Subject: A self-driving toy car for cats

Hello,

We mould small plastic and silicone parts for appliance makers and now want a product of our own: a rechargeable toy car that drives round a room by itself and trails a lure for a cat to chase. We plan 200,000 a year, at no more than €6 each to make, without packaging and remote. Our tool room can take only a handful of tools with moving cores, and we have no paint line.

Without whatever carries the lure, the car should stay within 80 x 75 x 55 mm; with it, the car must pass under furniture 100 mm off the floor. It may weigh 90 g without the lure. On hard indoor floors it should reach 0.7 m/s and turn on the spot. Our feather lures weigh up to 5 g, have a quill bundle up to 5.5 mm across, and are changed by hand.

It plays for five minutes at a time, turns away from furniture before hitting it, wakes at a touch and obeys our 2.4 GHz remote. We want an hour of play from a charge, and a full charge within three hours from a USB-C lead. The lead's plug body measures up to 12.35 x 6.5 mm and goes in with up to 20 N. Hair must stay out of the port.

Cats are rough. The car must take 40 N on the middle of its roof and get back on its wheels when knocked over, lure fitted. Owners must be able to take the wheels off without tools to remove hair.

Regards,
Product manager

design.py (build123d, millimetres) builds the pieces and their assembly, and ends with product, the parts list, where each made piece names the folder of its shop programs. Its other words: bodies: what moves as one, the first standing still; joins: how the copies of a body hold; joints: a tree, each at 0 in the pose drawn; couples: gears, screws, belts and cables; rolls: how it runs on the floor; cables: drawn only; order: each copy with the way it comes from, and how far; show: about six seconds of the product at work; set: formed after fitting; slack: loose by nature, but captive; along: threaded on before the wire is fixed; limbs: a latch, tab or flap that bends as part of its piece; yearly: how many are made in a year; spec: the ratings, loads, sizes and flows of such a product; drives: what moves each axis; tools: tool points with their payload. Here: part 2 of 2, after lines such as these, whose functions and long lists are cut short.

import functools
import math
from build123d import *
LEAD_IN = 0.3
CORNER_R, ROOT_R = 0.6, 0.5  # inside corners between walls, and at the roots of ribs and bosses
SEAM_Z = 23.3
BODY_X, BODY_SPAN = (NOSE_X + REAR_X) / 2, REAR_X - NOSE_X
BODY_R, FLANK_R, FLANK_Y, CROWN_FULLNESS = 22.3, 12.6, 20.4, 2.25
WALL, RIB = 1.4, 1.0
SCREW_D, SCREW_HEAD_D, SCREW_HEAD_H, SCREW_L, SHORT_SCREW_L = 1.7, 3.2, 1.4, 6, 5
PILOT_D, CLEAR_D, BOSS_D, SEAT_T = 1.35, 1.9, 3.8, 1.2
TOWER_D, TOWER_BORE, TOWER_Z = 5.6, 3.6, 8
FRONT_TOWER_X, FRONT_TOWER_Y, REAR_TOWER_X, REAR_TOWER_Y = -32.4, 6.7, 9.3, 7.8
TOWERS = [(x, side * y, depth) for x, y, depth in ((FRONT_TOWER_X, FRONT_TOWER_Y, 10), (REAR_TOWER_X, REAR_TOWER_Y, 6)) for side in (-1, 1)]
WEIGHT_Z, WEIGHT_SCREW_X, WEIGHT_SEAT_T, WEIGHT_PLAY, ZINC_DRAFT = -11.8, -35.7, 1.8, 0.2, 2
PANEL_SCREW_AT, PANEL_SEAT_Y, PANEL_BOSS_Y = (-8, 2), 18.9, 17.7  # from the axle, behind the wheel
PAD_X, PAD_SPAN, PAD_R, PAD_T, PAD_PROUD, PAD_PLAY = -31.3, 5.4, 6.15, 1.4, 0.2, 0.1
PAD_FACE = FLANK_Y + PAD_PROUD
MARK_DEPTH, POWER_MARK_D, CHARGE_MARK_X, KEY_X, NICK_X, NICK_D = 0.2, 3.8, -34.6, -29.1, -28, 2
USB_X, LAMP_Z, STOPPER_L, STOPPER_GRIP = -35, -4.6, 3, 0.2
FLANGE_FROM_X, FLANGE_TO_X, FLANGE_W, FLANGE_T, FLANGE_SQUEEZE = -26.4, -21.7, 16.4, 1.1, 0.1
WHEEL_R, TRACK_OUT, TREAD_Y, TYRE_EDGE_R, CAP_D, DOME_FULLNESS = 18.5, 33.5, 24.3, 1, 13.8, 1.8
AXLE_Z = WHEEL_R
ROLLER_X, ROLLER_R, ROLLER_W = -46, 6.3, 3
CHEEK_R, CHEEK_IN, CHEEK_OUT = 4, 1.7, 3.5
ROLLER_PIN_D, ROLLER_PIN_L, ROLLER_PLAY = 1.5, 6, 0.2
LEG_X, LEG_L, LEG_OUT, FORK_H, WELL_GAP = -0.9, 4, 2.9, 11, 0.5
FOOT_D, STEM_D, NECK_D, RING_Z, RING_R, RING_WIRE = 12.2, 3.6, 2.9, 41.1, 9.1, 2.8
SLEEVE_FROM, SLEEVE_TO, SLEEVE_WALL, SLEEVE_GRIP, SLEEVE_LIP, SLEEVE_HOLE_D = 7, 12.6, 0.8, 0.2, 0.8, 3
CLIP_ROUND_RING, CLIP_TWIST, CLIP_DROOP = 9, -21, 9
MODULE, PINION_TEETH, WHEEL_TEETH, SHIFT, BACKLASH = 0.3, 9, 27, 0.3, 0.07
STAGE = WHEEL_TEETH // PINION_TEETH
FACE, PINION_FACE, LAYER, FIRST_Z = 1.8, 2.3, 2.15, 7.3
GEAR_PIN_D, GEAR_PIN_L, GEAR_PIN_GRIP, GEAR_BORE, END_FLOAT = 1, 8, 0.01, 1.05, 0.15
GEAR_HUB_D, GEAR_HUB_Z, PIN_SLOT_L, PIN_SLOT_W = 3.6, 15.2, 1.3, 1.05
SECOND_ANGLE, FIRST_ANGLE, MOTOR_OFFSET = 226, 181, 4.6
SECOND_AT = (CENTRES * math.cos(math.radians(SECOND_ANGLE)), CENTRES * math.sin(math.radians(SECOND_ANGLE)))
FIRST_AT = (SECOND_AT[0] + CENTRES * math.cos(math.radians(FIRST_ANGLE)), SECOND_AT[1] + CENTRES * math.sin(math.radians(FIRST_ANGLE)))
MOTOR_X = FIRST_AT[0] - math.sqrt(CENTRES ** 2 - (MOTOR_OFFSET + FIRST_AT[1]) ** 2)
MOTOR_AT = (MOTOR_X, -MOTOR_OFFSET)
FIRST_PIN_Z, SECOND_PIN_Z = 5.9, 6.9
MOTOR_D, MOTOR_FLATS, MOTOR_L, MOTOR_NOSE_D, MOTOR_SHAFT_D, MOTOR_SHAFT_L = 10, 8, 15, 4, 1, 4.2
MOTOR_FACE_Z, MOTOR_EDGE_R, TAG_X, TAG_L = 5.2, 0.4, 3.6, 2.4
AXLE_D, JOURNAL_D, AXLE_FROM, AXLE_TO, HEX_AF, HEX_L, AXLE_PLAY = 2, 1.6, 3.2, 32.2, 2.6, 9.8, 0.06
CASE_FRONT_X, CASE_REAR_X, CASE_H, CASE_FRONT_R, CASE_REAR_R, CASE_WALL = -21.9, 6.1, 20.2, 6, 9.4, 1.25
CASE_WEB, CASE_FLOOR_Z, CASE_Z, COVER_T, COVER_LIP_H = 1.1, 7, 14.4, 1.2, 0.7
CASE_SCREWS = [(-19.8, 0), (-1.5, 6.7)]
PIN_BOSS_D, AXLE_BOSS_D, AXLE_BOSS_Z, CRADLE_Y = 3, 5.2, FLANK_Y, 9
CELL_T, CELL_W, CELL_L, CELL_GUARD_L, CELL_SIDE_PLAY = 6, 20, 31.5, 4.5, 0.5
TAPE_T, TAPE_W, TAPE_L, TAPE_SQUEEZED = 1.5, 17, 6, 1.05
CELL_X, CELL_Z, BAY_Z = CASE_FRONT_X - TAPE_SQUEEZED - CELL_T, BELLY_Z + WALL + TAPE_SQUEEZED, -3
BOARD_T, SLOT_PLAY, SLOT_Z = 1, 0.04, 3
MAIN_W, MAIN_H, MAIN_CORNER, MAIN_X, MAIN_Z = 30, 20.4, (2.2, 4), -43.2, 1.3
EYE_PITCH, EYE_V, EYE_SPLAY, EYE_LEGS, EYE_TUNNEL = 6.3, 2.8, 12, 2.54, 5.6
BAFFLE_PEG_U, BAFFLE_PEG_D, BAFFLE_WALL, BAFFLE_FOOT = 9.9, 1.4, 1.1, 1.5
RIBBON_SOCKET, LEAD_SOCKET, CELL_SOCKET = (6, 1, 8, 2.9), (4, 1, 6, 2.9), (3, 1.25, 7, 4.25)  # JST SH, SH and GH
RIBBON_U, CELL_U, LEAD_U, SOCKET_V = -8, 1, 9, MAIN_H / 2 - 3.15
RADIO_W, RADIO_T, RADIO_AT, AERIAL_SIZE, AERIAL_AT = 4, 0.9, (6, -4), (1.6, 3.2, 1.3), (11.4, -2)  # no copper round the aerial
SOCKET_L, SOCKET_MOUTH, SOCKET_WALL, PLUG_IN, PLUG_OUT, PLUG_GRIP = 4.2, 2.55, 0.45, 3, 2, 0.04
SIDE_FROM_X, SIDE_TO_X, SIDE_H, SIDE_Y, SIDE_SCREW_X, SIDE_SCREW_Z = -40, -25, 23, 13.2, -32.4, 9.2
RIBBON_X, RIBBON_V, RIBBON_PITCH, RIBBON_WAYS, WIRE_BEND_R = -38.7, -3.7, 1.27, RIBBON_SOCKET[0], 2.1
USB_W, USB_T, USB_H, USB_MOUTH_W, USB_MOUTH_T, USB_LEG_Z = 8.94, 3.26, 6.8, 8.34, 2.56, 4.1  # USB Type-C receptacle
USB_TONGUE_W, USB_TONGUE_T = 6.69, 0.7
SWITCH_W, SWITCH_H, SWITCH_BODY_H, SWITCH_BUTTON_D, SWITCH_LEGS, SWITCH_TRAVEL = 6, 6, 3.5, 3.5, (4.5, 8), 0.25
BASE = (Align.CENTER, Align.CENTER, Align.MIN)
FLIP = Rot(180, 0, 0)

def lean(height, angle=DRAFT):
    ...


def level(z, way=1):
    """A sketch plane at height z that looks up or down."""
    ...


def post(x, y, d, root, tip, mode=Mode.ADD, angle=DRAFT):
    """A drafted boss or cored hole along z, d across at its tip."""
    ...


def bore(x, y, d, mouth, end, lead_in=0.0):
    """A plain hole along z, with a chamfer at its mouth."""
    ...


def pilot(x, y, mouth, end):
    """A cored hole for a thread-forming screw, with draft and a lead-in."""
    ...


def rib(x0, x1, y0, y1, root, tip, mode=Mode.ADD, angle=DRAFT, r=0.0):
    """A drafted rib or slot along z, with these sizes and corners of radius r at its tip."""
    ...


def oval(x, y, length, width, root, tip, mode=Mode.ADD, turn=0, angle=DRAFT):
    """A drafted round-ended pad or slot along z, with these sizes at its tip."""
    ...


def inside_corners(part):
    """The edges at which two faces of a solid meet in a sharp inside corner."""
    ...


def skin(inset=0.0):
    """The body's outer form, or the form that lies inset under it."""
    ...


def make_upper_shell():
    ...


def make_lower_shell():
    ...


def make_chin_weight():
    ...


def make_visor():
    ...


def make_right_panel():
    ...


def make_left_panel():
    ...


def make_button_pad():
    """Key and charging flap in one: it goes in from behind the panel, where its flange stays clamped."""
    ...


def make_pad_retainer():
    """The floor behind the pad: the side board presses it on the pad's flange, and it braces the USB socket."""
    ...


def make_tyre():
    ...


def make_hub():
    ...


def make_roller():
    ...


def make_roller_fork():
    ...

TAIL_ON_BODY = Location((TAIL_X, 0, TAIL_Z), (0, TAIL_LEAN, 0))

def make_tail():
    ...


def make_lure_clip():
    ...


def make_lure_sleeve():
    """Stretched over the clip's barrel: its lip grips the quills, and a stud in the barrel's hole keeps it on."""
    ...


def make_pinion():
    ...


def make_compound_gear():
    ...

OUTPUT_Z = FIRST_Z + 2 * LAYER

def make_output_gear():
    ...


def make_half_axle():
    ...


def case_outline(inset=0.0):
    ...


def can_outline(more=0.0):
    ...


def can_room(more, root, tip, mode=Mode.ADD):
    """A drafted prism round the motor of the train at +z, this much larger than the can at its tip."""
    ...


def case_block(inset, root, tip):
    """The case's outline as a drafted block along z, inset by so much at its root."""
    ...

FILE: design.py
def make_gear_case():
    web = CASE_WEB / 2
    with BuildPart() as chamber:
        add(case_block(CASE_WALL - lean(CASE_Z), CASE_Z, web))
        rib(CASE_FRONT_X, MOTOR_X + MOTOR_D / 2 + 1.3, -CASE_H, CASE_H, 0, CASE_FLOOR_Z, Mode.SUBTRACT)  # the block that holds both motors
        for (x, y), turn in zip(CASE_SCREWS, (0, 90)):  # screw bosses, joined to the wall
            oval(x - 2 * (turn == 0), y + 2 * (turn == 90), BOSS_D + 3.8, BOSS_D - 0.2, 0, CASE_Z + 0.1, Mode.SUBTRACT, turn)
    with BuildPart() as side:
        add(case_block(0, 0, CASE_Z))
        add(chamber.part, mode=Mode.SUBTRACT)
        post(*SECOND_AT, PIN_BOSS_D, web, FIRST_Z + LAYER - END_FLOAT)
        post(0, 0, JOURNAL_D + 2.2, web, CASE_FLOOR_Z + 1)
        fillet(inside_corners(side.part), CORNER_R)
        post(*FIRST_AT, PIN_BOSS_D, web, FIRST_Z - END_FLOAT)
        bore(*FIRST_AT, MODULE * (WHEEL_TEETH + 2) + 0.2, FIRST_Z + LAYER, FIRST_Z - END_FLOAT)  # clears the first wheel
        for x, y in CASE_SCREWS:
            pilot(x, y, CASE_Z, web)
        bore(*FIRST_AT, GEAR_PIN_D - GEAR_PIN_GRIP, FIRST_Z - END_FLOAT, FIRST_PIN_Z, 0.15)
        bore(*SECOND_AT, GEAR_PIN_D - GEAR_PIN_GRIP, FIRST_Z + LAYER - END_FLOAT, SECOND_PIN_Z, 0.15)
        bore(0, 0, JOURNAL_D + AXLE_PLAY, CASE_FLOOR_Z + 1, AXLE_FROM - 0.1, LEAD_IN)
        bore(0, 0, 0.8, AXLE_FROM, web)  # cores the boss and holds grease
        rib(CASE_FRONT_X - 1, CASE_FRONT_X + 3.5, MOTOR_OFFSET - 1, MOTOR_OFFSET + 1, CASE_Z, MOTOR_L - MOTOR_FACE_Z + 0.3, Mode.SUBTRACT)  # way out for the other motor's leads
    with BuildPart() as pocket:
        can_room(0.04, -CASE_FLOOR_Z - CORNER_R - 0.1, MOTOR_FACE_Z)
        fillet(pocket.faces().sort_by(Axis.Z)[-1].edges(), MOTOR_EDGE_R)  # follows the can's edge
        with Locations((*MOTOR_AT, MOTOR_FACE_Z)):
            Cylinder(MOTOR_NOSE_D / 2 + 0.03, CASE_FLOOR_Z - MOTOR_FACE_Z, align=BASE)
    with BuildPart() as case:
        with Locations(Location(), FLIP):
            add(side.part)
            add(pocket.part, mode=Mode.SUBTRACT)
    return case.part


def make_gear_cover():
    inside = CASE_WALL - lean(CASE_Z) + 0.08
    with BuildPart() as cover:
        extrude(Pos(0, 0, CASE_Z) * case_outline(lean(CASE_Z)), COVER_T)
        with BuildSketch(level(CASE_Z)):  # locating lip
            add(case_outline(inside))
            add(case_outline(inside + RIB), mode=Mode.SUBTRACT)
            with Locations(*CASE_SCREWS):
                Rectangle(BOSS_D + 1.4, BOSS_D + 1.4, mode=Mode.SUBTRACT)
        extrude(amount=-COVER_LIP_H)
        post(0, 0, AXLE_BOSS_D, CASE_Z + COVER_T, AXLE_BOSS_Z)
        chamfer(cover.edges().group_by(Axis.Z)[-1], LEAD_IN)
        bore(0, 0, GEAR_HUB_D + 0.4, CASE_Z, GEAR_HUB_Z + END_FLOAT)
        bore(0, 0, AXLE_D + AXLE_PLAY, AXLE_BOSS_Z, CASE_Z, LEAD_IN)
        first = FIRST_Z + FACE + PINION_FACE + END_FLOAT
        post(*FIRST_AT, PIN_BOSS_D, CASE_Z, first)
        post(*SECOND_AT, PIN_BOSS_D, CASE_Z, first + LAYER)
        bore(*SECOND_AT, GEAR_PIN_D + 0.01, first + LAYER, SECOND_PIN_Z + GEAR_PIN_L + 0.1, 0.2)
        for end, angle in ((FIRST_PIN_Z + GEAR_PIN_L + 0.1, 0), (first + 0.2, 45)):  # the first pin's seat is a slot toward the second, so that both go in however their distance scatters
            oval(*FIRST_AT, PIN_SLOT_L, PIN_SLOT_W, first, end, Mode.SUBTRACT, FIRST_ANGLE, angle)
        for side in (-1, 1):  # these hold the other train's motor on its seat
            rib(MOTOR_X - 1.5, MOTOR_X + 1.5, MOTOR_OFFSET + side * 2.3, MOTOR_OFFSET + side * 3.3, CASE_Z, MOTOR_L - MOTOR_FACE_Z)
        for x, y in CASE_SCREWS:
            bore(x, y, CLEAR_D, CASE_Z + COVER_T, CASE_Z)
        tip = PANEL_SEAT_Y - SHORT_SCREW_L  # the flank panel is screwed to this boss
        post(*PANEL_SCREW_AT, BOSS_D, CASE_Z + COVER_T, PANEL_BOSS_Y)
        post(*PANEL_SCREW_AT, BOSS_D - 0.4, CASE_Z, tip - 1.5)
        pilot(*PANEL_SCREW_AT, PANEL_BOSS_Y, tip - 0.6)
    return cover.part


def make_motor():
    with BuildPart() as motor:
        extrude(can_outline(), -MOTOR_L)
        fillet(motor.edges().group_by(Axis.Z)[-1], MOTOR_EDGE_R)
        Cylinder(MOTOR_NOSE_D / 2, 0.8, align=BASE)
        with Locations((0, 0, -MOTOR_L - 0.3)):
            Cylinder(1.6, 0.3, align=BASE)
        with Locations((-TAG_X, 0, -MOTOR_L - TAG_L), (TAG_X, 0, -MOTOR_L - TAG_L)):
            Box(0.3, 1.4, TAG_L, align=BASE)
        bore(0, 0, MOTOR_SHAFT_D + 0.06, 0.8, 1 - MOTOR_L)
    return motor.part


def make_motor_shaft():
    with BuildPart() as shaft:
        with Locations((0, 0, 1.1 - MOTOR_L)):
            Cylinder(MOTOR_SHAFT_D / 2, MOTOR_L - 1.1 + MOTOR_SHAFT_L, align=BASE)
        chamfer(shaft.edges().group_by(Axis.Z)[-1], 0.1)
    return shaft.part


def make_motor_capacitor():
    with BuildPart() as capacitor:
        Box(3.2, 2.4, 1.4)
        fillet(capacitor.edges(), 0.6)
        Cylinder(0.2, 2 * TAG_X - 0.3, rotation=(0, 90, 0))
    return capacitor.part


def dowel(d, length):
    with BuildPart() as pin:
        Cylinder(d / 2, length, align=BASE)
        chamfer(pin.edges().filter_by(GeomType.CIRCLE), d / 10)
    return pin.part


def make_gear_pin():
    return dowel(GEAR_PIN_D, GEAR_PIN_L)


def make_roller_pin():
    return dowel(ROLLER_PIN_D, ROLLER_PIN_L)


def tapping_screw(length):
    with BuildPart() as screw:
        Cylinder(SCREW_HEAD_D / 2, SCREW_HEAD_H, align=BASE)
        fillet(screw.edges().group_by(Axis.Z)[-1], 0.6)
        with Locations((0, 0, SCREW_HEAD_H)):
            Box(1.7, 0.4, 1.6, mode=Mode.SUBTRACT)
            Box(0.4, 1.7, 1.6, mode=Mode.SUBTRACT)
        with BuildSketch(Plane.XZ):
            Polygon((0, 0), (0, -length), (0.15, -length), (SCREW_D / 2, 0.8 * SCREW_D - length), (SCREW_D / 2, 0), align=None)
        revolve(axis=Axis.Z)
    return screw.part


def make_screw():
    return tapping_screw(SCREW_L)


def make_short_screw():
    return tapping_screw(SHORT_SCREW_L)


# ---------------------------------------------------------------- electrics

def make_cell():
    with BuildPart() as cell:
        Box(CELL_T, CELL_W, CELL_L - CELL_GUARD_L, align=BASE)
        fillet(cell.edges().filter_by(Axis.Z), 0.3 * CELL_T)
        fillet(cell.faces().sort_by(Axis.Z)[0].edges(), 0.12 * CELL_T)
    return cell.part


def make_cell_guard():
    with BuildPart() as guard:
        Box(3.6, CELL_W - 1.5, CELL_GUARD_L, align=BASE)
        fillet(guard.faces().sort_by(Axis.Z)[-1].edges(), 0.5)
    return guard.part


def make_cell_tape():
    with BuildPart() as tape:
        with BuildSketch():
            RectangleRounded(TAPE_W, TAPE_L, 1)
        extrude(amount=TAPE_T)
    return tape.part


MAIN_OUTLINE = [(-MAIN_W / 2, -MAIN_H / 2), (MAIN_W / 2, -MAIN_H / 2), (MAIN_W / 2, MAIN_H / 2 - MAIN_CORNER[1]), (MAIN_W / 2 - MAIN_CORNER[0], MAIN_H / 2),
                (MAIN_CORNER[0] - MAIN_W / 2, MAIN_H / 2), (-MAIN_W / 2, MAIN_H / 2 - MAIN_CORNER[1])]
SIDE_OUTLINE = [(SIDE_FROM_X, -SIDE_H / 2), (SIDE_TO_X, -SIDE_H / 2), (SIDE_TO_X, SIDE_H / 2), (SIDE_FROM_X, SIDE_H / 2)]
RIBBON_HOLES = [(RIBBON_X, RIBBON_V + RIBBON_PITCH * (k - (RIBBON_WAYS - 1) / 2)) for k in range(RIBBON_WAYS)]


def make_main_board():
    with BuildPart() as board:
        with BuildSketch():
            Polygon(*MAIN_OUTLINE, align=None)
            with Locations((-BAFFLE_PEG_U, EYE_V), (BAFFLE_PEG_U, EYE_V)):
                Circle(BAFFLE_PEG_D / 2, mode=Mode.SUBTRACT)
            with Locations((-EYE_PITCH, EYE_V), (EYE_PITCH, EYE_V)), GridLocations(EYE_LEGS, 0, 2, 1):
                Circle(0.4, mode=Mode.SUBTRACT)
        extrude(amount=BOARD_T)
    return board.part


def make_side_board():
    with BuildPart() as board:
        with BuildSketch():
            Polygon(*SIDE_OUTLINE, align=None)
            with Locations((SIDE_SCREW_X, -SIDE_SCREW_Z), (SIDE_SCREW_X, SIDE_SCREW_Z)):
                Circle(CLEAR_D / 2, mode=Mode.SUBTRACT)
            with Locations((USB_X, -USB_LEG_Z), (USB_X, USB_LEG_Z)):
                Circle(0.45, mode=Mode.SUBTRACT)
            with Locations(*RIBBON_HOLES):
                Circle(0.3, mode=Mode.SUBTRACT)
        extrude(amount=BOARD_T)
    return board.part


EMITTER_SEAT = Location((0, 0, BAFFLE_FOOT), (0, EYE_SPLAY, 0))


def make_baffle():
    """A tunnel from the receiver to the visor, so that it sees only what comes back; slanted seats beside it aim the emitters left and right."""
    inside, outside = EYE_TUNNEL / 2, EYE_TUNNEL / 2 + BAFFLE_WALL
    with BuildPart() as seat:
        post(0, 0, 4.4, 0, 2 * BAFFLE_FOOT)
        split(bisect_by=Plane(EMITTER_SEAT), keep=Keep.BOTTOM)
    with BuildPart() as baffle:
        rib(-outside, outside, -outside, outside, 0, 10)
        oval(0, 0, 2 * BAFFLE_PEG_U + 2.6, 3.4, 0, BAFFLE_FOOT - 0.5)
        with PolarLocations(EYE_PITCH, 2):
            add(seat.part)
        rib(-inside, inside, -inside, inside, 0, 10, Mode.SUBTRACT)
        rib(-outside - 0.05, outside + 0.05, -1.9, 1.9, 0, 0.5, Mode.SUBTRACT)  # clears the receiver's soldered legs
        for side in (-1, 1):
            oval(side * EYE_PITCH, 0, EYE_LEGS + 0.9, 1, 0, 2 * BAFFLE_FOOT, Mode.SUBTRACT)
        add(BAFFLE_PLACE.inverse() * BODY * skin(WALL + 0.05), mode=Mode.INTERSECT)
        with Locations((-BAFFLE_PEG_U, 0, -BOARD_T - 0.4), (BAFFLE_PEG_U, 0, -BOARD_T - 0.4)):
            Cylinder(BAFFLE_PEG_D / 2 - 0.05, BOARD_T + 0.4, align=BASE)
        chamfer(baffle.edges().group_by(Axis.Z)[0], LEAD_IN)
    return baffle.part


def make_emitter():
    """A 3 mm dome on two legs, which are bent to the slant of its seat."""
    with BuildPart() as emitter:
        with Locations(EMITTER_SEAT):
            Cylinder(1.9, 1, align=BASE)
            Cylinder(1.5, 3.7, align=BASE)
            with Locations((0, 0, 3.7)):
                Sphere(1.5)
        with Locations((0, 0, -BOARD_T - 0.6)), GridLocations(EYE_LEGS, 0, 2, 1):
            Box(0.5, 0.5, BOARD_T + BAFFLE_FOOT + 1.1, align=BASE)
    return emitter.part


def make_receiver():
    with BuildPart() as receiver:
        Box(4, 5, 2.5, align=BASE)
        with Locations((0, 0, 2.3)):
            Sphere(1.7)
        with GridLocations(0, EYE_LEGS, 1, 2):
            Box(6.6, 0.6, 0.25, align=BASE)
    return receiver.part


def make_radio():
    with BuildPart() as radio:
        Box(RADIO_W, RADIO_W, RADIO_T, align=BASE)
    return radio.part


def make_aerial():
    with BuildPart() as aerial:
        Box(*AERIAL_SIZE, align=BASE)
    return aerial.part


def side_socket(ways, pitch, wide, high):
    """A surface-mount socket that opens toward +y, with a keyway in its roof."""
    with BuildPart() as socket:
        with Locations((0, SOCKET_MOUTH - SOCKET_L / 2)):
            Box(wide, SOCKET_L, high, align=BASE)
        with Locations((0, SOCKET_MOUTH - PLUG_IN / 2, SOCKET_WALL)):
            Box((ways + 0.8) * pitch, PLUG_IN, high - 2 * SOCKET_WALL, align=BASE, mode=Mode.SUBTRACT)
            Box(1.2, PLUG_IN, high, align=BASE, mode=Mode.SUBTRACT)
        with Locations((0, SOCKET_MOUTH - SOCKET_L - 0.35)), GridLocations(pitch, 0, ways, 1):
            Box(0.25, 0.7, 0.2, align=BASE)
    return socket.part


def crimp_plug(ways, pitch, wide, high):
    with BuildPart() as plug:
        with Locations((0, SOCKET_MOUTH - PLUG_IN / 2, SOCKET_WALL)):
            Box((ways + 0.8) * pitch + PLUG_GRIP, PLUG_IN, high - 2 * SOCKET_WALL, align=BASE)
            Box(1, PLUG_IN, high - SOCKET_WALL, align=BASE)  # key
        with Locations((0, SOCKET_MOUTH + PLUG_OUT / 2, 0.2)):
            Box(wide - 1, PLUG_OUT, high - 0.2, align=BASE)
    return plug.part


def make_lead_socket():
    return side_socket(*LEAD_SOCKET)


def make_lead_plug():
    return crimp_plug(*LEAD_SOCKET)


def make_ribbon_socket():
    return side_socket(*RIBBON_SOCKET)


def make_ribbon_plug():
    return crimp_plug(*RIBBON_SOCKET)


def make_cell_socket():
    return side_socket(*CELL_SOCKET)


def make_cell_plug():
    return crimp_plug(*CELL_SOCKET)


def make_usb_socket():
    with BuildPart() as socket:
        with BuildSketch():
            SlotOverall(USB_W, USB_T, rotation=90)
        extrude(amount=USB_H)
        with BuildSketch(level(USB_H)):
            SlotOverall(USB_MOUTH_W, USB_MOUTH_T, rotation=90)
        extrude(amount=-6.2, mode=Mode.SUBTRACT)
        Box(USB_TONGUE_T, USB_TONGUE_W, USB_H - 1.15, align=BASE)
        with Locations((0, -USB_LEG_Z, -BOARD_T - 0.2), (0, USB_LEG_Z, -BOARD_T - 0.2)):
            Cylinder(0.35, BOARD_T + 0.2, align=BASE)
    return socket.part


def make_switch():
    with BuildPart() as switch:
        Box(SWITCH_W, SWITCH_W, SWITCH_BODY_H, align=BASE)
        with GridLocations(SWITCH_LEGS[0], 0, 2, 1):
            Box(0.7, SWITCH_LEGS[1] + 1, 0.3, align=BASE)
        bore(0, 0, SWITCH_BUTTON_D + 0.1, SWITCH_BODY_H, SWITCH_BODY_H - 1.3)
    return switch.part


def make_switch_button():
    foot = SWITCH_BODY_H - 1.3 + SWITCH_TRAVEL
    with BuildPart() as button:
        with Locations((0, 0, foot)):
            Cylinder(SWITCH_BUTTON_D / 2, SWITCH_H - foot, align=BASE)
        chamfer(button.edges().group_by(Axis.Z)[-1], 0.15)
    return button.part


# ---------------------------------------------------------------- places

BODY = Pos(0, 0, SEAM_Z)
LEFT, RIGHT = Rot(90, 0, 0), Rot(-90, 0, 0)
TRAINS = [Pos(0, 0, AXLE_Z) * side for side in (LEFT, RIGHT)]
FORK_PLACE = Pos(ROLLER_X, 0, ROLLER_R)
TAIL_PLACE = BODY * TAIL_ON_BODY
CLIP_PLACE = TAIL_PLACE * Pos(0, 0, RING_Z) * Rot(CLIP_ROUND_RING, 0, 0) * Pos(0, 0, RING_R) * Rot(CLIP_TWIST, CLIP_DROOP, 0)
MAIN_PLACE = BODY * Pos(MAIN_X, 0, MAIN_Z) * Plane.YZ.location
MAIN_TOP = MAIN_PLACE * Pos(0, 0, BOARD_T)
BAFFLE_PLACE = MAIN_PLACE * Pos(0, EYE_V) * Rot(0, 180, 0)
RIBBON_PLACE, CELL_PLUG_PLACE, LEAD_PLACE = (MAIN_TOP * Pos(u, SOCKET_V) for u in (RIBBON_U, CELL_U, LEAD_U))
SIDE_TOP = BODY * LEFT * Pos(0, 0, SIDE_Y)
SIDE_PLACE = SIDE_TOP * Pos(0, 0, -BOARD_T)
CELL_PLACE = BODY * Pos(CELL_X + CELL_T / 2, 0, CELL_Z)
TAPE_PLACES = [CELL_PLACE * Pos(0, 0, -TAPE_T) * Rot(0, 0, 90), CELL_PLACE * Pos(0, 0, CELL_L) * Rot(0, 0, 90), Pos(CELL_X + CELL_T, 0, AXLE_Z) * Plane.YZ.location]  # foot, head and back
MOTOR_PLACE = Pos(*MOTOR_AT, MOTOR_FACE_Z)


def meshed(wheel_at, wheel_turn, pinion_at):
    """How far a pinion is turned when its teeth lie in this wheel's gaps."""
    toward = math.degrees(math.atan2(wheel_at[1] - pinion_at[1], wheel_at[0] - pinion_at[0]))
    return (toward - (wheel_turn - toward - 180 - 180 / WHEEL_TEETH) * STAGE) % (360 / PINION_TEETH)


SECOND_TURN = meshed((0, 0), 0, SECOND_AT)
FIRST_TURN = meshed(SECOND_AT, SECOND_TURN, FIRST_AT)
PINION_TURN = meshed(FIRST_AT, FIRST_TURN, MOTOR_AT)

if __name__ == "__main__":
    tyre, hub, axle, cover = make_tyre(), make_hub(), make_half_axle(), make_gear_cover()
    pinion, compound, output, gear_pin = make_pinion(), make_compound_gear(), make_output_gear(), make_gear_pin()
    motor, shaft, capacitor = make_motor(), make_motor_shaft(), make_motor_capacitor()
    screw, short_screw, emitter, tape = make_screw(), make_short_screw(), make_emitter(), make_cell_tape()
    assembly = Compound(children=[
        BODY * make_lower_shell(),  # Lower shell-1
        BODY * make_upper_shell(),  # Upper shell-1
        BODY * make_visor(),  # Visor-1
        BODY * LEFT * make_left_panel(),  # Left panel-1
        BODY * RIGHT * make_right_panel(),  # Right panel-1
        BODY * LEFT * make_button_pad(),  # Button pad-1
        BODY * LEFT * make_pad_retainer(),  # Pad retainer-1
        BODY * make_chin_weight(),  # Chin weight-1
        *[train * tyre for train in TRAINS],  # Tyre
        *[train * hub for train in TRAINS],  # Hub
        FORK_PLACE * LEFT * make_roller(),  # Roller-1
        FORK_PLACE * make_roller_fork(),  # Roller fork-1
        FORK_PLACE * RIGHT * Pos(0, 0, 0.7 - CHEEK_OUT) * make_roller_pin(),  # Roller pin-1
        TAIL_PLACE * make_tail(),  # Tail-1
        CLIP_PLACE * make_lure_clip(),  # Lure clip-1
        CLIP_PLACE * make_lure_sleeve(),  # Lure sleeve-1
        TRAINS[0] * make_gear_case(),  # Gear case-1
        *[train * cover for train in TRAINS],  # Gear cover
        *[train * MOTOR_PLACE * motor for train in TRAINS],  # Motor
        *[train * MOTOR_PLACE * shaft for train in TRAINS],  # Motor shaft
        *[train * MOTOR_PLACE * Pos(0, 0, -MOTOR_L - 1.05) * capacitor for train in TRAINS],  # Motor capacitor
        *[train * Pos(*MOTOR_AT, FIRST_Z - END_FLOAT) * Rot(0, 0, PINION_TURN) * pinion for train in TRAINS],  # Pinion
        *[train * Pos(*FIRST_AT, FIRST_Z) * Rot(0, 0, FIRST_TURN) * compound for train in TRAINS],  # Compound gear
        *[train * Pos(*SECOND_AT, FIRST_Z + LAYER) * Rot(0, 0, SECOND_TURN) * compound for train in TRAINS],  # Compound gear
        *[train * Pos(*FIRST_AT, FIRST_PIN_Z) * gear_pin for train in TRAINS],  # Gear pin
        *[train * Pos(*SECOND_AT, SECOND_PIN_Z) * gear_pin for train in TRAINS],  # Gear pin
        *[train * Pos(0, 0, OUTPUT_Z) * output for train in TRAINS],  # Output gear
        *[train * axle for train in TRAINS],  # Half axle
        CELL_PLACE * make_cell(),  # Cell-1
        CELL_PLACE * Pos(0, 0, CELL_L - CELL_GUARD_L) * make_cell_guard(),  # Cell guard-1
        *[place * tape for place in TAPE_PLACES],  # Cell tape
        MAIN_PLACE * make_main_board(),  # Main board-1
        BAFFLE_PLACE * make_baffle(),  # Baffle-1
        *[BAFFLE_PLACE * Rot(0, 0, turn) * Pos(EYE_PITCH, 0) * emitter for turn in (0, 180)],  # Emitter
        BAFFLE_PLACE * make_receiver(),  # Receiver-1
        MAIN_TOP * Pos(*RADIO_AT) * make_radio(),  # Radio-1
        MAIN_TOP * Pos(*AERIAL_AT) * make_aerial(),  # Aerial-1
        LEAD_PLACE * make_lead_socket(),  # Lead socket-1
        LEAD_PLACE * make_lead_plug(),  # Lead plug-1
        CELL_PLUG_PLACE * make_cell_socket(),  # Cell socket-1
        CELL_PLUG_PLACE * make_cell_plug(),  # Cell plug-1
        RIBBON_PLACE * make_ribbon_socket(),  # Ribbon socket-1
        RIBBON_PLACE * make_ribbon_plug(),  # Ribbon plug-1
        SIDE_PLACE * make_side_board(),  # Side board-1
        SIDE_TOP * Pos(USB_X, 0) * make_usb_socket(),  # USB socket-1
        SIDE_TOP * Pos(KEY_X, 0) * make_switch(),  # Switch-1
        SIDE_TOP * Pos(KEY_X, 0) * make_switch_button(),  # Switch button-1
        *[BODY * Pos(x, y, TOWER_Z - SEAT_T) * FLIP * screw for x, y, _ in TOWERS],  # Screw
        *[train * Pos(x, y, CASE_Z + COVER_T) * screw for train in TRAINS for x, y in CASE_SCREWS],  # Screw
        BODY * Pos(WEIGHT_SCREW_X, 0, WEIGHT_Z) * screw,  # Screw-9
        *[SIDE_PLACE * Pos(SIDE_SCREW_X, side * SIDE_SCREW_Z) * FLIP * short_screw for side in (-1, 1)],  # Short screw
        FORK_PLACE * Pos(LEG_X, 0, FORK_H + SEAT_T) * short_screw,  # Short screw-3
        TRAINS[0] * Pos(*PANEL_SCREW_AT, PANEL_SEAT_Y) * short_screw,  # Short screw-4
        TRAINS[1] * Pos(*PANEL_SCREW_AT, PANEL_SEAT_Y) * short_screw,  # Short screw-5
    ])


def spot(place, *local):
    return [round(v, 3) for v in (place * Pos(*local)).position]


def pointing(place, *local):
    return [round(v, 4) for v in (place * Pos(*local)).position - place.position]


def lead(colour, d, *way):
    return {"d": d, "finish": f"{colour} plastic", "through": [["chassis", list(at), list(along)] for at, along in way]}


AHEAD, ASTERN, UP, DOWN, ACROSS = (-1, 0, 0), (1, 0, 0), (0, 0, 1), (0, 0, -1), (0, 1, 0)
LOW_MOTOR_Z, HIGH_MOTOR_Z, TAG_Y = AXLE_Z - MOTOR_OFFSET, AXLE_Z + MOTOR_OFFSET, MOTOR_L - MOTOR_FACE_Z + TAG_L
RISER_X = CASE_FRONT_X - WIRE_BEND_R


def from_tag(side, z, rear):
    """A motor lead from its tag to just outside the gear case."""
    if rear:
        return [((MOTOR_X + TAG_X - 0.15, side * (TAG_Y - 0.1), z), (-1, side * 0.2, 0)), ((MOTOR_X - TAG_X, side * (TAG_Y + 0.8), z), AHEAD), ((CASE_FRONT_X, side * (TAG_Y + 0.8), z), AHEAD)]
    return [((MOTOR_X - TAG_X - 0.15, side * (TAG_Y - 0.7), z), AHEAD), ((CASE_FRONT_X, side * (TAG_Y - 0.7), z), AHEAD)]


def over_the_case(y, z, x):
    """A lead of the upper motor crosses behind the cell to the right side."""
    bend = x - CASE_FRONT_X
    return [((RISER_X, -y, HIGH_MOTOR_Z + WIRE_BEND_R), UP), ((RISER_X, -y, z - WIRE_BEND_R), UP), ((CASE_FRONT_X, -y, z), ASTERN), ((x, bend - y, z), ACROSS), ((x, y - bend, z), ACROSS),
            ((CASE_FRONT_X, y, z), AHEAD), ((FRONT_TOWER_X + 1, y, z), AHEAD)]


def past_the_cell(y, z):
    """A lead of the lower motor rises beside the cell."""
    return [((RISER_X, y, LOW_MOTOR_Z + WIRE_BEND_R), UP), ((RISER_X, y, z - WIRE_BEND_R), UP), ((RISER_X - WIRE_BEND_R, y, z), AHEAD), ((FRONT_TOWER_X + 1, y, z), AHEAD)]


def into_plug(place, socket, pin, r=WIRE_BEND_R):
    """The last of a lead: up behind its plug, over, and down to that pin, which leaves it slack to be pulled out."""
    ways, pitch, _, high = socket
    x, y, z = spot(place, ((ways + 1) / 2 - pin) * pitch, SOCKET_MOUTH + PLUG_OUT, high / 2)
    return [((x + 2 * r, y, z), UP), ((x + r, y, z + r), AHEAD), ((x, y, z), DOWN)]


def ribbon_wire(pin):
    """From the side board, in a service loop across the nose, to the ribbon plug."""
    end = into_plug(RIBBON_PLACE, RIBBON_SOCKET, pin)
    start, (x, y, _) = spot(SIDE_PLACE, *RIBBON_HOLES[pin - 1], 0), end[0][0]
    top = SEAM_Z + RIBBON_HOLES[-1][1] + 2 * WIRE_BEND_R + RIBBON_WAYS - pin
    fold, r, rise = y + WIRE_BEND_R + pin - 1, (top - start[2]) / 2, WIRE_BEND_R + pin - 1
    return [(start, ACROSS), ((x, fold, start[2]), ACROSS), ((x, fold + r, top - r), UP), ((x, fold, top), (0, -1, 0)), ((x, y, top + rise), UP), *end]


def cell_lead(pin):
    """From the protection board, in a loop between the screw towers, to the cell's plug."""
    r = 2.4
    end = into_plug(CELL_PLUG_PLACE, CELL_SOCKET, pin, r)
    (x, y, _), (face, _, z) = end[0][0], spot(CELL_PLACE, -1.8, 0, CELL_L - 2)
    low = z - 3 * r
    return [((face, y, z), AHEAD), ((face - r, y, z - r), DOWN), ((face - r, y, low), DOWN), (((face - r + x) / 2, y, low - r), AHEAD), ((x, y, low), UP), *end]


def train_bodies(side, n):
    return {f"{side} wheel": [f"Tyre-{n}", f"Hub-{n}", f"Half axle-{n}", f"Output gear-{n}"], f"{side} second gear": [f"Compound gear-{n + 2}"],
            f"{side} first gear": [f"Compound gear-{n}"], f"{side} motor": [f"Motor shaft-{n}", f"Pinion-{n}"]}


def train_joints(side, n):
    return [{"name": f"{side} {name}", "type": "hinge", "on": "chassis", "moves": f"{side} {name}", "at": spot(TRAINS[n - 1], *at, z), "axis": [0, -1, 0]}
            for name, at, z in (("wheel", (0, 0), CASE_Z), ("second gear", SECOND_AT, FIRST_Z + LAYER), ("first gear", FIRST_AT, FIRST_Z), ("motor", MOTOR_AT, MOTOR_FACE_Z))]


def train_couples(side, n):
    chain = [("wheel", f"Output gear-{n}"), ("second gear", f"Compound gear-{n + 2}"), ("first gear", f"Compound gear-{n}"), ("motor", f"Pinion-{n}")]
    return [{"follows": f"{side} {b}", "drive": f"{side} {a}", "ratio": -STAGE, "between": [second, first]} for (a, first), (b, second) in zip(chain, chain[1:])]


def put(*copies, way=None, travel=20):
    return {"put": list(copies), "from": list(way), "travel": travel} if way else {"put": list(copies)}


def group(name, *steps):
    return {"group": name, "steps": list(steps)}

def train_groups(side, n):
    out = pointing(TRAINS[n - 1], 0, 0, 1)
    back = [-v for v in out]
    return [group(f"{side} motor", put(f"Motor-{n}", f"Motor shaft-{n}"), put(f"Pinion-{n}", way=out, travel=6), put(f"Motor capacitor-{n}", way=back, travel=6)),
            group(f"{side} cover", put(f"Gear cover-{n}"), put(f"Half axle-{n}", way=out, travel=24), put(f"Output gear-{n}", way=back, travel=16)),
            group(f"{side} wheel", put(f"Hub-{n}"), put(f"Tyre-{n}", way=out, travel=14))]


def train_steps(side, n, other):
    """With this side up: the other side's motor drops on its seat, and this cover shuts it in."""
    out = pointing(TRAINS[n - 1], 0, 0, 1)
    return [put(f"@{other} motor", way=out, travel=28), put(f"Gear pin-{n}", f"Gear pin-{n + 2}", way=out, travel=12), put(f"Compound gear-{n}", way=out, travel=12),
            put(f"Compound gear-{n + 2}", way=out, travel=12), put(f"@{side} cover", way=out, travel=16), put(f"Screw-{2 * n + 3}", f"Screw-{2 * n + 4}", way=out, travel=16)]


def made(material, finish, name):
    return {name: {"folder": name.lower().replace(" ", "_"), "material": material, "finish": finish}}


def bought(what, material, finish, grams):
    return {"bought": what, "material": material, "finish": finish, "grams": grams}


SIDES = (("left", 1), ("right", 2))
TO_LEFT, TO_RIGHT = (0, -1, 0), (0, 1, 0)
WHITE, GREY, BLACK, ORANGE = "#f4f4f4 plastic", "#6f7274 plastic", "#17181a plastic", "#fa5108 plastic"
MOTOR = "flat brushed DC motor M20, 10 x 8 x 15, knurled shaft 1, 3.7 V, 13500 rpm at 0.2 mN m and 0.2 A, stall 0.75 mN m at 0.6 A"
CELL = "lithium polymer pouch cell 602030, 3.7 V, 300 mAh, 3 C discharge, with protection board, 10 k thermistor and leads"
SWITCH = "tactile switch 6 x 6 x 6, surface mount, 1.6 N"
MOTOR_RPM, MOTOR_RATED, MOTOR_STALL, RATED_AMPS, STALL_AMPS, EFFICIENCY = 13500, 0.0002, 0.00075, 0.2, 0.6, 0.9 ** 3
SHUNT_OHMS, SHUNT_VOLTS = 0.68, 0.2  # the driver chops each motor's current at this drop, which sets the peak torque
MOTOR_PEAK = MOTOR_RATED + (MOTOR_STALL - MOTOR_RATED) * (SHUNT_VOLTS / SHUNT_OHMS - RATED_AMPS) / (STALL_AMPS - RATED_AMPS)

product = {
    "name": "Smart cat toy car",
    "yearly": 200000,
    "pieces": {
        **made("ABS", WHITE, "Lower shell"),
        **made("ABS", WHITE, "Upper shell"),
        "Visor": {"folder": "visor", "material": "PC", "finish": "#0c0c0e plastic", "set": True},  # dyed to pass 940 nm
        **made("ABS", GREY, "Left panel"),
        **made("ABS", GREY, "Right panel"),
        **made("silicone", ORANGE, "Button pad"),
        **made("ABS", GREY, "Pad retainer"),
        **made("zinc", "zinc", "Chin weight"),
        **made("silicone", ORANGE, "Tyre"),
        **made("ABS", WHITE, "Hub"),
        **made("acetal (POM)", BLACK, "Roller"),
        **made("ABS", GREY, "Roller fork"),
        **made("TPU", GREY, "Tail"),  # 90 Shore A: stiff enough to carry the lure and to tip the overturned car
        **made("acetal (POM)", "#8b8f92 plastic", "Lure clip"),
        **made("silicone", ORANGE, "Lure sleeve"),
        **made("acetal (POM)", "#d9d5c7 plastic", "Gear case"),
        **made("acetal (POM)", "#d9d5c7 plastic", "Gear cover"),
        **made("PA6", WHITE, "Pinion"),  # nylon fills the thin rim under nine teeth; acetal is usual
        **made("PA6", WHITE, "Compound gear"),
        **made("acetal (POM)", WHITE, "Output gear"),
        **made("cold-heading steel C10C", "nickel", "Half axle"),
        **made("PC", BLACK, "Baffle"),
        **made("foam", "white foam", "Cell tape"),  # sticky on the cell's side only
        **made("FR4", "green", "Main board"),
        **made("FR4", "green", "Side board"),
        "Motor": bought(MOTOR, "steel", "zinc steel", 4.7),
        "Motor shaft": bought(MOTOR, "steel", "steel", 0.11),
        "Motor capacitor": bought("ceramic capacitor 100 nF 50 V, axial", "ceramic", "#d9a21b plastic", 0.05),
        "Gear pin": {"bought": f"ISO2338 {GEAR_PIN_D}x{GEAR_PIN_L}"},
        "Roller pin": {"bought": f"ISO2338 {ROLLER_PIN_D}x{ROLLER_PIN_L}"},
        "Cell": bought(CELL, "foil pouch, lithium polymer", "silver foil", 7.2),
        "Cell guard": bought(CELL, "circuit board under polyimide tape", "yellow tape", 0.5),
        "Emitter": bought("infrared LED 3 mm, 940 nm, run at 18 mA, 0.025 W", "epoxy", "clear", 0.12),
        "Receiver": bought("infrared receiver module IRM-H638T, 38 kHz, 940 nm, daylight filter, 3.3 V", "epoxy", "black plastic", 0.1),
        "Radio": bought("2.4 GHz GFSK transceiver, QFN20 4 x 4 x 0.9, 3.3 V, 14 mA receiving", "epoxy", "black plastic", 0.04),
        "Aerial": bought("ceramic chip aerial 2.4 GHz, 3.2 x 1.6 x 1.3", "ceramic", "white plastic", 0.02),
        "Lead socket": bought("wire-to-board header JST SH, 1 mm pitch, 4 ways, side entry, 1 A", "PA6", "#efe9d8 plastic", 0.09),
        "Lead plug": bought("keyed crimp plug JST SH, 1 mm pitch, 4 ways, 1 A", "PA6", "white plastic", 0.06),
        "Cell socket": bought("wire-to-board header JST GH, 1.25 mm pitch, 3 ways, side entry, 1 A", "PA6", "#efe9d8 plastic", 0.13),
        "Cell plug": bought("keyed crimp plug JST GH, 1.25 mm pitch, 3 ways, 1 A", "PA6", "white plastic", 0.09),
        "Ribbon socket": bought("wire-to-board header JST SH, 1 mm pitch, 6 ways, side entry, 1 A", "PA6", "#efe9d8 plastic", 0.12),
        "Ribbon plug": bought("keyed crimp plug JST SH, 1 mm pitch, 6 ways, 1 A", "PA6", "white plastic", 0.08),
        "USB socket": bought("USB-C receptacle, upright, 6 contacts, 5 V 3 A", "stainless steel", "stainless steel", 0.5),
        "Switch": bought(SWITCH, "PA6", "black plastic", 0.25),
        "Switch button": bought(SWITCH, "acetal", "black plastic", 0.05),
        "Screw": {"bought": f"TAPPING {SCREW_D}x{SCREW_L}"},
        "Short screw": {"bought": f"TAPPING {SCREW_D}x{SHORT_SCREW_L}"},
    },
    "bodies": {"chassis": ["Lower shell-1"], **train_bodies("left", 1), **train_bodies("right", 2), "roller": ["Roller-1"], "clip": ["Lure clip-1", "Lure sleeve-1"], "button": ["Switch button-1"]},
    "joins": [
        ["Visor-1", "Upper shell-1", "stake"], ["Tail-1", "Upper shell-1", "snap"], ["Lure sleeve-1", "Lure clip-1", "snap"], ["Roller pin-1", "Roller fork-1", "press"],
        ["Cell tape-1", "Cell-1", "glue"], ["Cell tape-2", "Cell guard-1", "glue"], ["Cell tape-3", "Cell-1", "glue"], ["Baffle-1", "Main board-1", "glue"],
        ["Cell guard-1", "Cell-1", "glue"],  # sold welded to the cell's tabs and taped down
        ["USB socket-1", "Side board-1", "solder"], ["Switch-1", "Side board-1", "solder"],
        *[[copy, "Main board-1", "solder"] for copy in ("Emitter-1", "Emitter-2", "Receiver-1", "Radio-1", "Aerial-1", "Lead socket-1", "Cell socket-1", "Ribbon socket-1")],
        *[[f"Gear pin-{n}", "Gear case-1", "press"] for n in (1, 2, 3, 4)],
        *[[f"{kind} plug-1", f"{kind} socket-1", "press"] for kind in ("Ribbon", "Lead", "Cell")],
        *[[f"{a}-{n}", f"{b}-{n}", "press"] for n in (1, 2) for a, b in (("Pinion", "Motor shaft"), ("Output gear", "Half axle"))],  # on knurls, drawn plain
        *[[f"Hub-{n}", f"Half axle-{n}", "snap"] for n in (1, 2)],  # a detent, meant to let go when the wheel is pulled
        *[[f"Tyre-{n}", f"Hub-{n}", "snap"] for n in (1, 2)],  # the lip is stretched over the hub's rim, and four lugs carry the torque
        *[[f"Motor capacitor-{n}", f"Motor-{n}", "solder"] for n in (1, 2)],
    ],
    "joints": [
        *train_joints("left", 1), *train_joints("right", 2),
        {"name": "roller", "type": "hinge", "on": "chassis", "moves": "roller", "at": spot(FORK_PLACE), "axis": [0, -1, 0]},
        # The clip is a hook on the ring: it swings, and also slides round the ring
        {"name": "clip", "type": "ball", "on": "tail", "moves": "clip", "at": spot(CLIP_PLACE), "axis": pointing(CLIP_PLACE, 0, 1, 0), "slack": True},
        {"name": "button", "type": "slide", "on": "chassis", "moves": "button", "at": spot(SIDE_TOP, KEY_X, 0, SWITCH_H), "axis": [0, 1, 0], "range": [0, SWITCH_TRAVEL]},
    ],
    "limbs": [
        {"name": "tail", "of": "Tail-1", "box": [[-4, -12, 6], [4, 12, RING_Z + 12]], "at": spot(TAIL_PLACE, 0, 0, 6), "axis": [0, 1, 0], "range": [-45, 45]},
        {"name": "flap", "of": "Button pad-1", "box": [[PAD_X - 10, -7, SIDE_Y], [FLANGE_FROM_X - 0.2, 7, FLANK_Y + 1]], "at": spot(BODY * LEFT, FLANGE_FROM_X - 0.2, 0, PAD_FACE), "axis": [0, 0, 1], "range": [0, 100]},
    ],
    "couples": [*train_couples("left", 1), *train_couples("right", 2)],
    "drives": [{"joint": f"{side} wheel", "by": [f"Motor-{n}", f"Motor shaft-{n}"], "rated": round(MOTOR_RATED * STAGE ** 3 * EFFICIENCY, 4), "peak": round(MOTOR_PEAK * STAGE ** 3 * EFFICIENCY, 4),
                "speed": MOTOR_RPM * 6 / STAGE ** 3, "brake": False} for side, n in SIDES],
    "tools": [{"on": "Lure sleeve-1", "at": spot(CLIP_PLACE, SLEEVE_TO, 0, 0), "payload_kg": 0.005}],
    "rolls": {"along": [-1, 0, 0], "wheels": [["left wheel", "Tyre-1"], ["right wheel", "Tyre-2"], ["roller", "Roller-1"]]},
    # Leads are drawn from tag or pad to plug; their solder and crimped ends are left off
    # Rails: VBAT, 3.7 V from the protected cell, 0.4 A running and 0.6 A at most with both motors held; +3V3 from the main board's regulator, 45 mA with the radio listening;
    # VBUS, 5 V from the USB-C socket, clamped there with both CC lines by a TVS array, 0.2 A into the main board's charger; a divider senses it and holds it down when unplugged.
    # Left and right motor: one bridge each of the DRV8833 (dead time, braking by short circuit, thermal cut-out, 0.29 A limit), by four leads to the lead socket.
    # Cell: plus, minus and thermistor to the cell socket; the charger stops outside about 5 to 45 C.
    # Button, three lamps and VBUS: six wires from the side board to the ribbon socket. Emitters (a switch each), 38 kHz receiver and accelerometer sit on the main board.
    # The receiver has a switch too, which is open while the car is off or waits for a touch.
    # The radio and its aerial sit on the main board; the radio sleeps whenever that switch is open.
    # The controller ramps each start and reversal over 0.4 s, and reads both shunts. The button, the five-minute timer, the charger and a motor at its limit for 1 s
    # stop the car: the controller brakes, then puts the driver to sleep.
    "cables": [
        lead("red", 0.7, *from_tag(1, LOW_MOTOR_Z, False), *past_the_cell(TAG_Y - 0.7, 27), *into_plug(LEAD_PLACE, LEAD_SOCKET, 4)),
        lead("black", 0.7, *from_tag(1, LOW_MOTOR_Z, True), *past_the_cell(TAG_Y + 0.8, 27), *into_plug(LEAD_PLACE, LEAD_SOCKET, 3)),
        lead("red", 0.7, *from_tag(-1, HIGH_MOTOR_Z, False), *over_the_case(TAG_Y - 0.7, 31.8, -18.8), *into_plug(LEAD_PLACE, LEAD_SOCKET, 2)),
        lead("black", 0.7, *from_tag(-1, HIGH_MOTOR_Z, True), *over_the_case(TAG_Y + 0.8, 31.8, -17.3), *into_plug(LEAD_PLACE, LEAD_SOCKET, 1)),
        *[lead(colour, 0.8, *cell_lead(pin)) for pin, colour in enumerate(("red", "yellow", "black"), 1)],
        *[lead(colour, 0.6, *ribbon_wire(pin)) for pin, colour in enumerate(("red", "black", "white", "orange", "green", "blue"), 1)],
    ],
    "order": [
        *train_groups("left", 1), *train_groups("right", 2),
        group("side board", put("Side board-1"), put("USB socket-1", way=TO_LEFT, travel=5), put("Switch-1", "Switch button-1", way=TO_LEFT, travel=10)),
        group("left flank", put("Left panel-1"), put("Button pad-1", way=TO_RIGHT, travel=10), put("Pad retainer-1", way=TO_RIGHT, travel=10), put("@side board", way=TO_RIGHT, travel=10),
              put("Short screw-1", "Short screw-2", way=TO_RIGHT, travel=8)),
        group("drive", put("Gear case-1"), *train_steps("left", 1, "right"), *train_steps("right", 2, "left"),
              put("Right panel-1", way=TO_RIGHT, travel=20), put("Short screw-5", way=TO_RIGHT, travel=10), put("@left flank", way=TO_LEFT, travel=24), put("Short screw-4", way=TO_LEFT, travel=10)),
        group("nose", put("Roller fork-1"), put("Roller-1", way=DOWN, travel=14), put("Roller pin-1", way=TO_RIGHT, travel=8)),
        group("main board", put("Main board-1"), put("Lead socket-1", "Cell socket-1", "Ribbon socket-1", "Radio-1", "Aerial-1", way=ASTERN, travel=5), put("Receiver-1", way=AHEAD, travel=5),
              put("Baffle-1", way=AHEAD, travel=10), put("Emitter-1", "Emitter-2", way=AHEAD, travel=10)),
        group("cell", put("Cell-1", "Cell guard-1"), put("Cell tape-1", way=DOWN, travel=5), put("Cell tape-2", way=UP, travel=5), put("Cell tape-3", way=ASTERN, travel=5)),
        group("top", put("Upper shell-1"), put("Visor-1", way=UP, travel=24)),
        put("Lower shell-1"), put("@nose", way=DOWN, travel=22), put("Short screw-3", way=UP, travel=22), put("Chin weight-1", way=UP, travel=28), put("Screw-9", way=UP, travel=28),
        put("@drive", way=UP, travel=30), put("@main board", way=UP, travel=28), put("Ribbon plug-1", way=UP, travel=4), put("Lead plug-1", way=UP, travel=4),
        put("@cell", way=UP, travel=36), put("Cell plug-1", way=UP, travel=4),
        put("@top", way=UP, travel=22), put("Screw-1", "Screw-2", "Screw-3", "Screw-4", way=DOWN, travel=40),
        put("@left wheel", way=TO_LEFT, travel=14), put("@right wheel", way=TO_RIGHT, travel=14), put("Tail-1", way=UP, travel=18),
        {"put": ["Lure clip-1"], "path": [pointing(CLIP_PLACE, -2.1, 0, 0), pointing(CLIP_PLACE, -5, 0, -8)]},
        put("Lure sleeve-1", way=pointing(CLIP_PLACE, 1, 0, 0), travel=10),
    ],
    "show": [{"move": {"button": SWITCH_TRAVEL}, "seconds": 0.3}, {"move": {"button": 0}, "light": True, "seconds": 0.3}, {"move": {"roll": 160, "clip.turn": -20, "tail": 10}, "seconds": 1.8},
             {"move": {"roll": 60, "clip.turn": 25, "tail": -15}, "seconds": 1.4}, {"move": {"roll": 240, "clip.turn": 0, "tail": 0}, "seconds": 2}],
    "spec": {"size": [None, 2 * TRACK_OUT, None], "grams": 70, "volts": 3.7, "watts": 1.1, "run_hours": 1,  # 0.3 A on average, driving and pausing
             "loads": [{"on": "Upper shell-1", "newtons": 40, "way": [0, 0, -1], "at": [BODY_X, 0, SEAM_Z + BODY_R]},  # a cat's weight
                       {"on": "USB socket-1", "newtons": 20, "way": [0, 1, 0], "at": spot(SIDE_TOP, USB_X, 0, USB_H)}]},  # plugging in
}
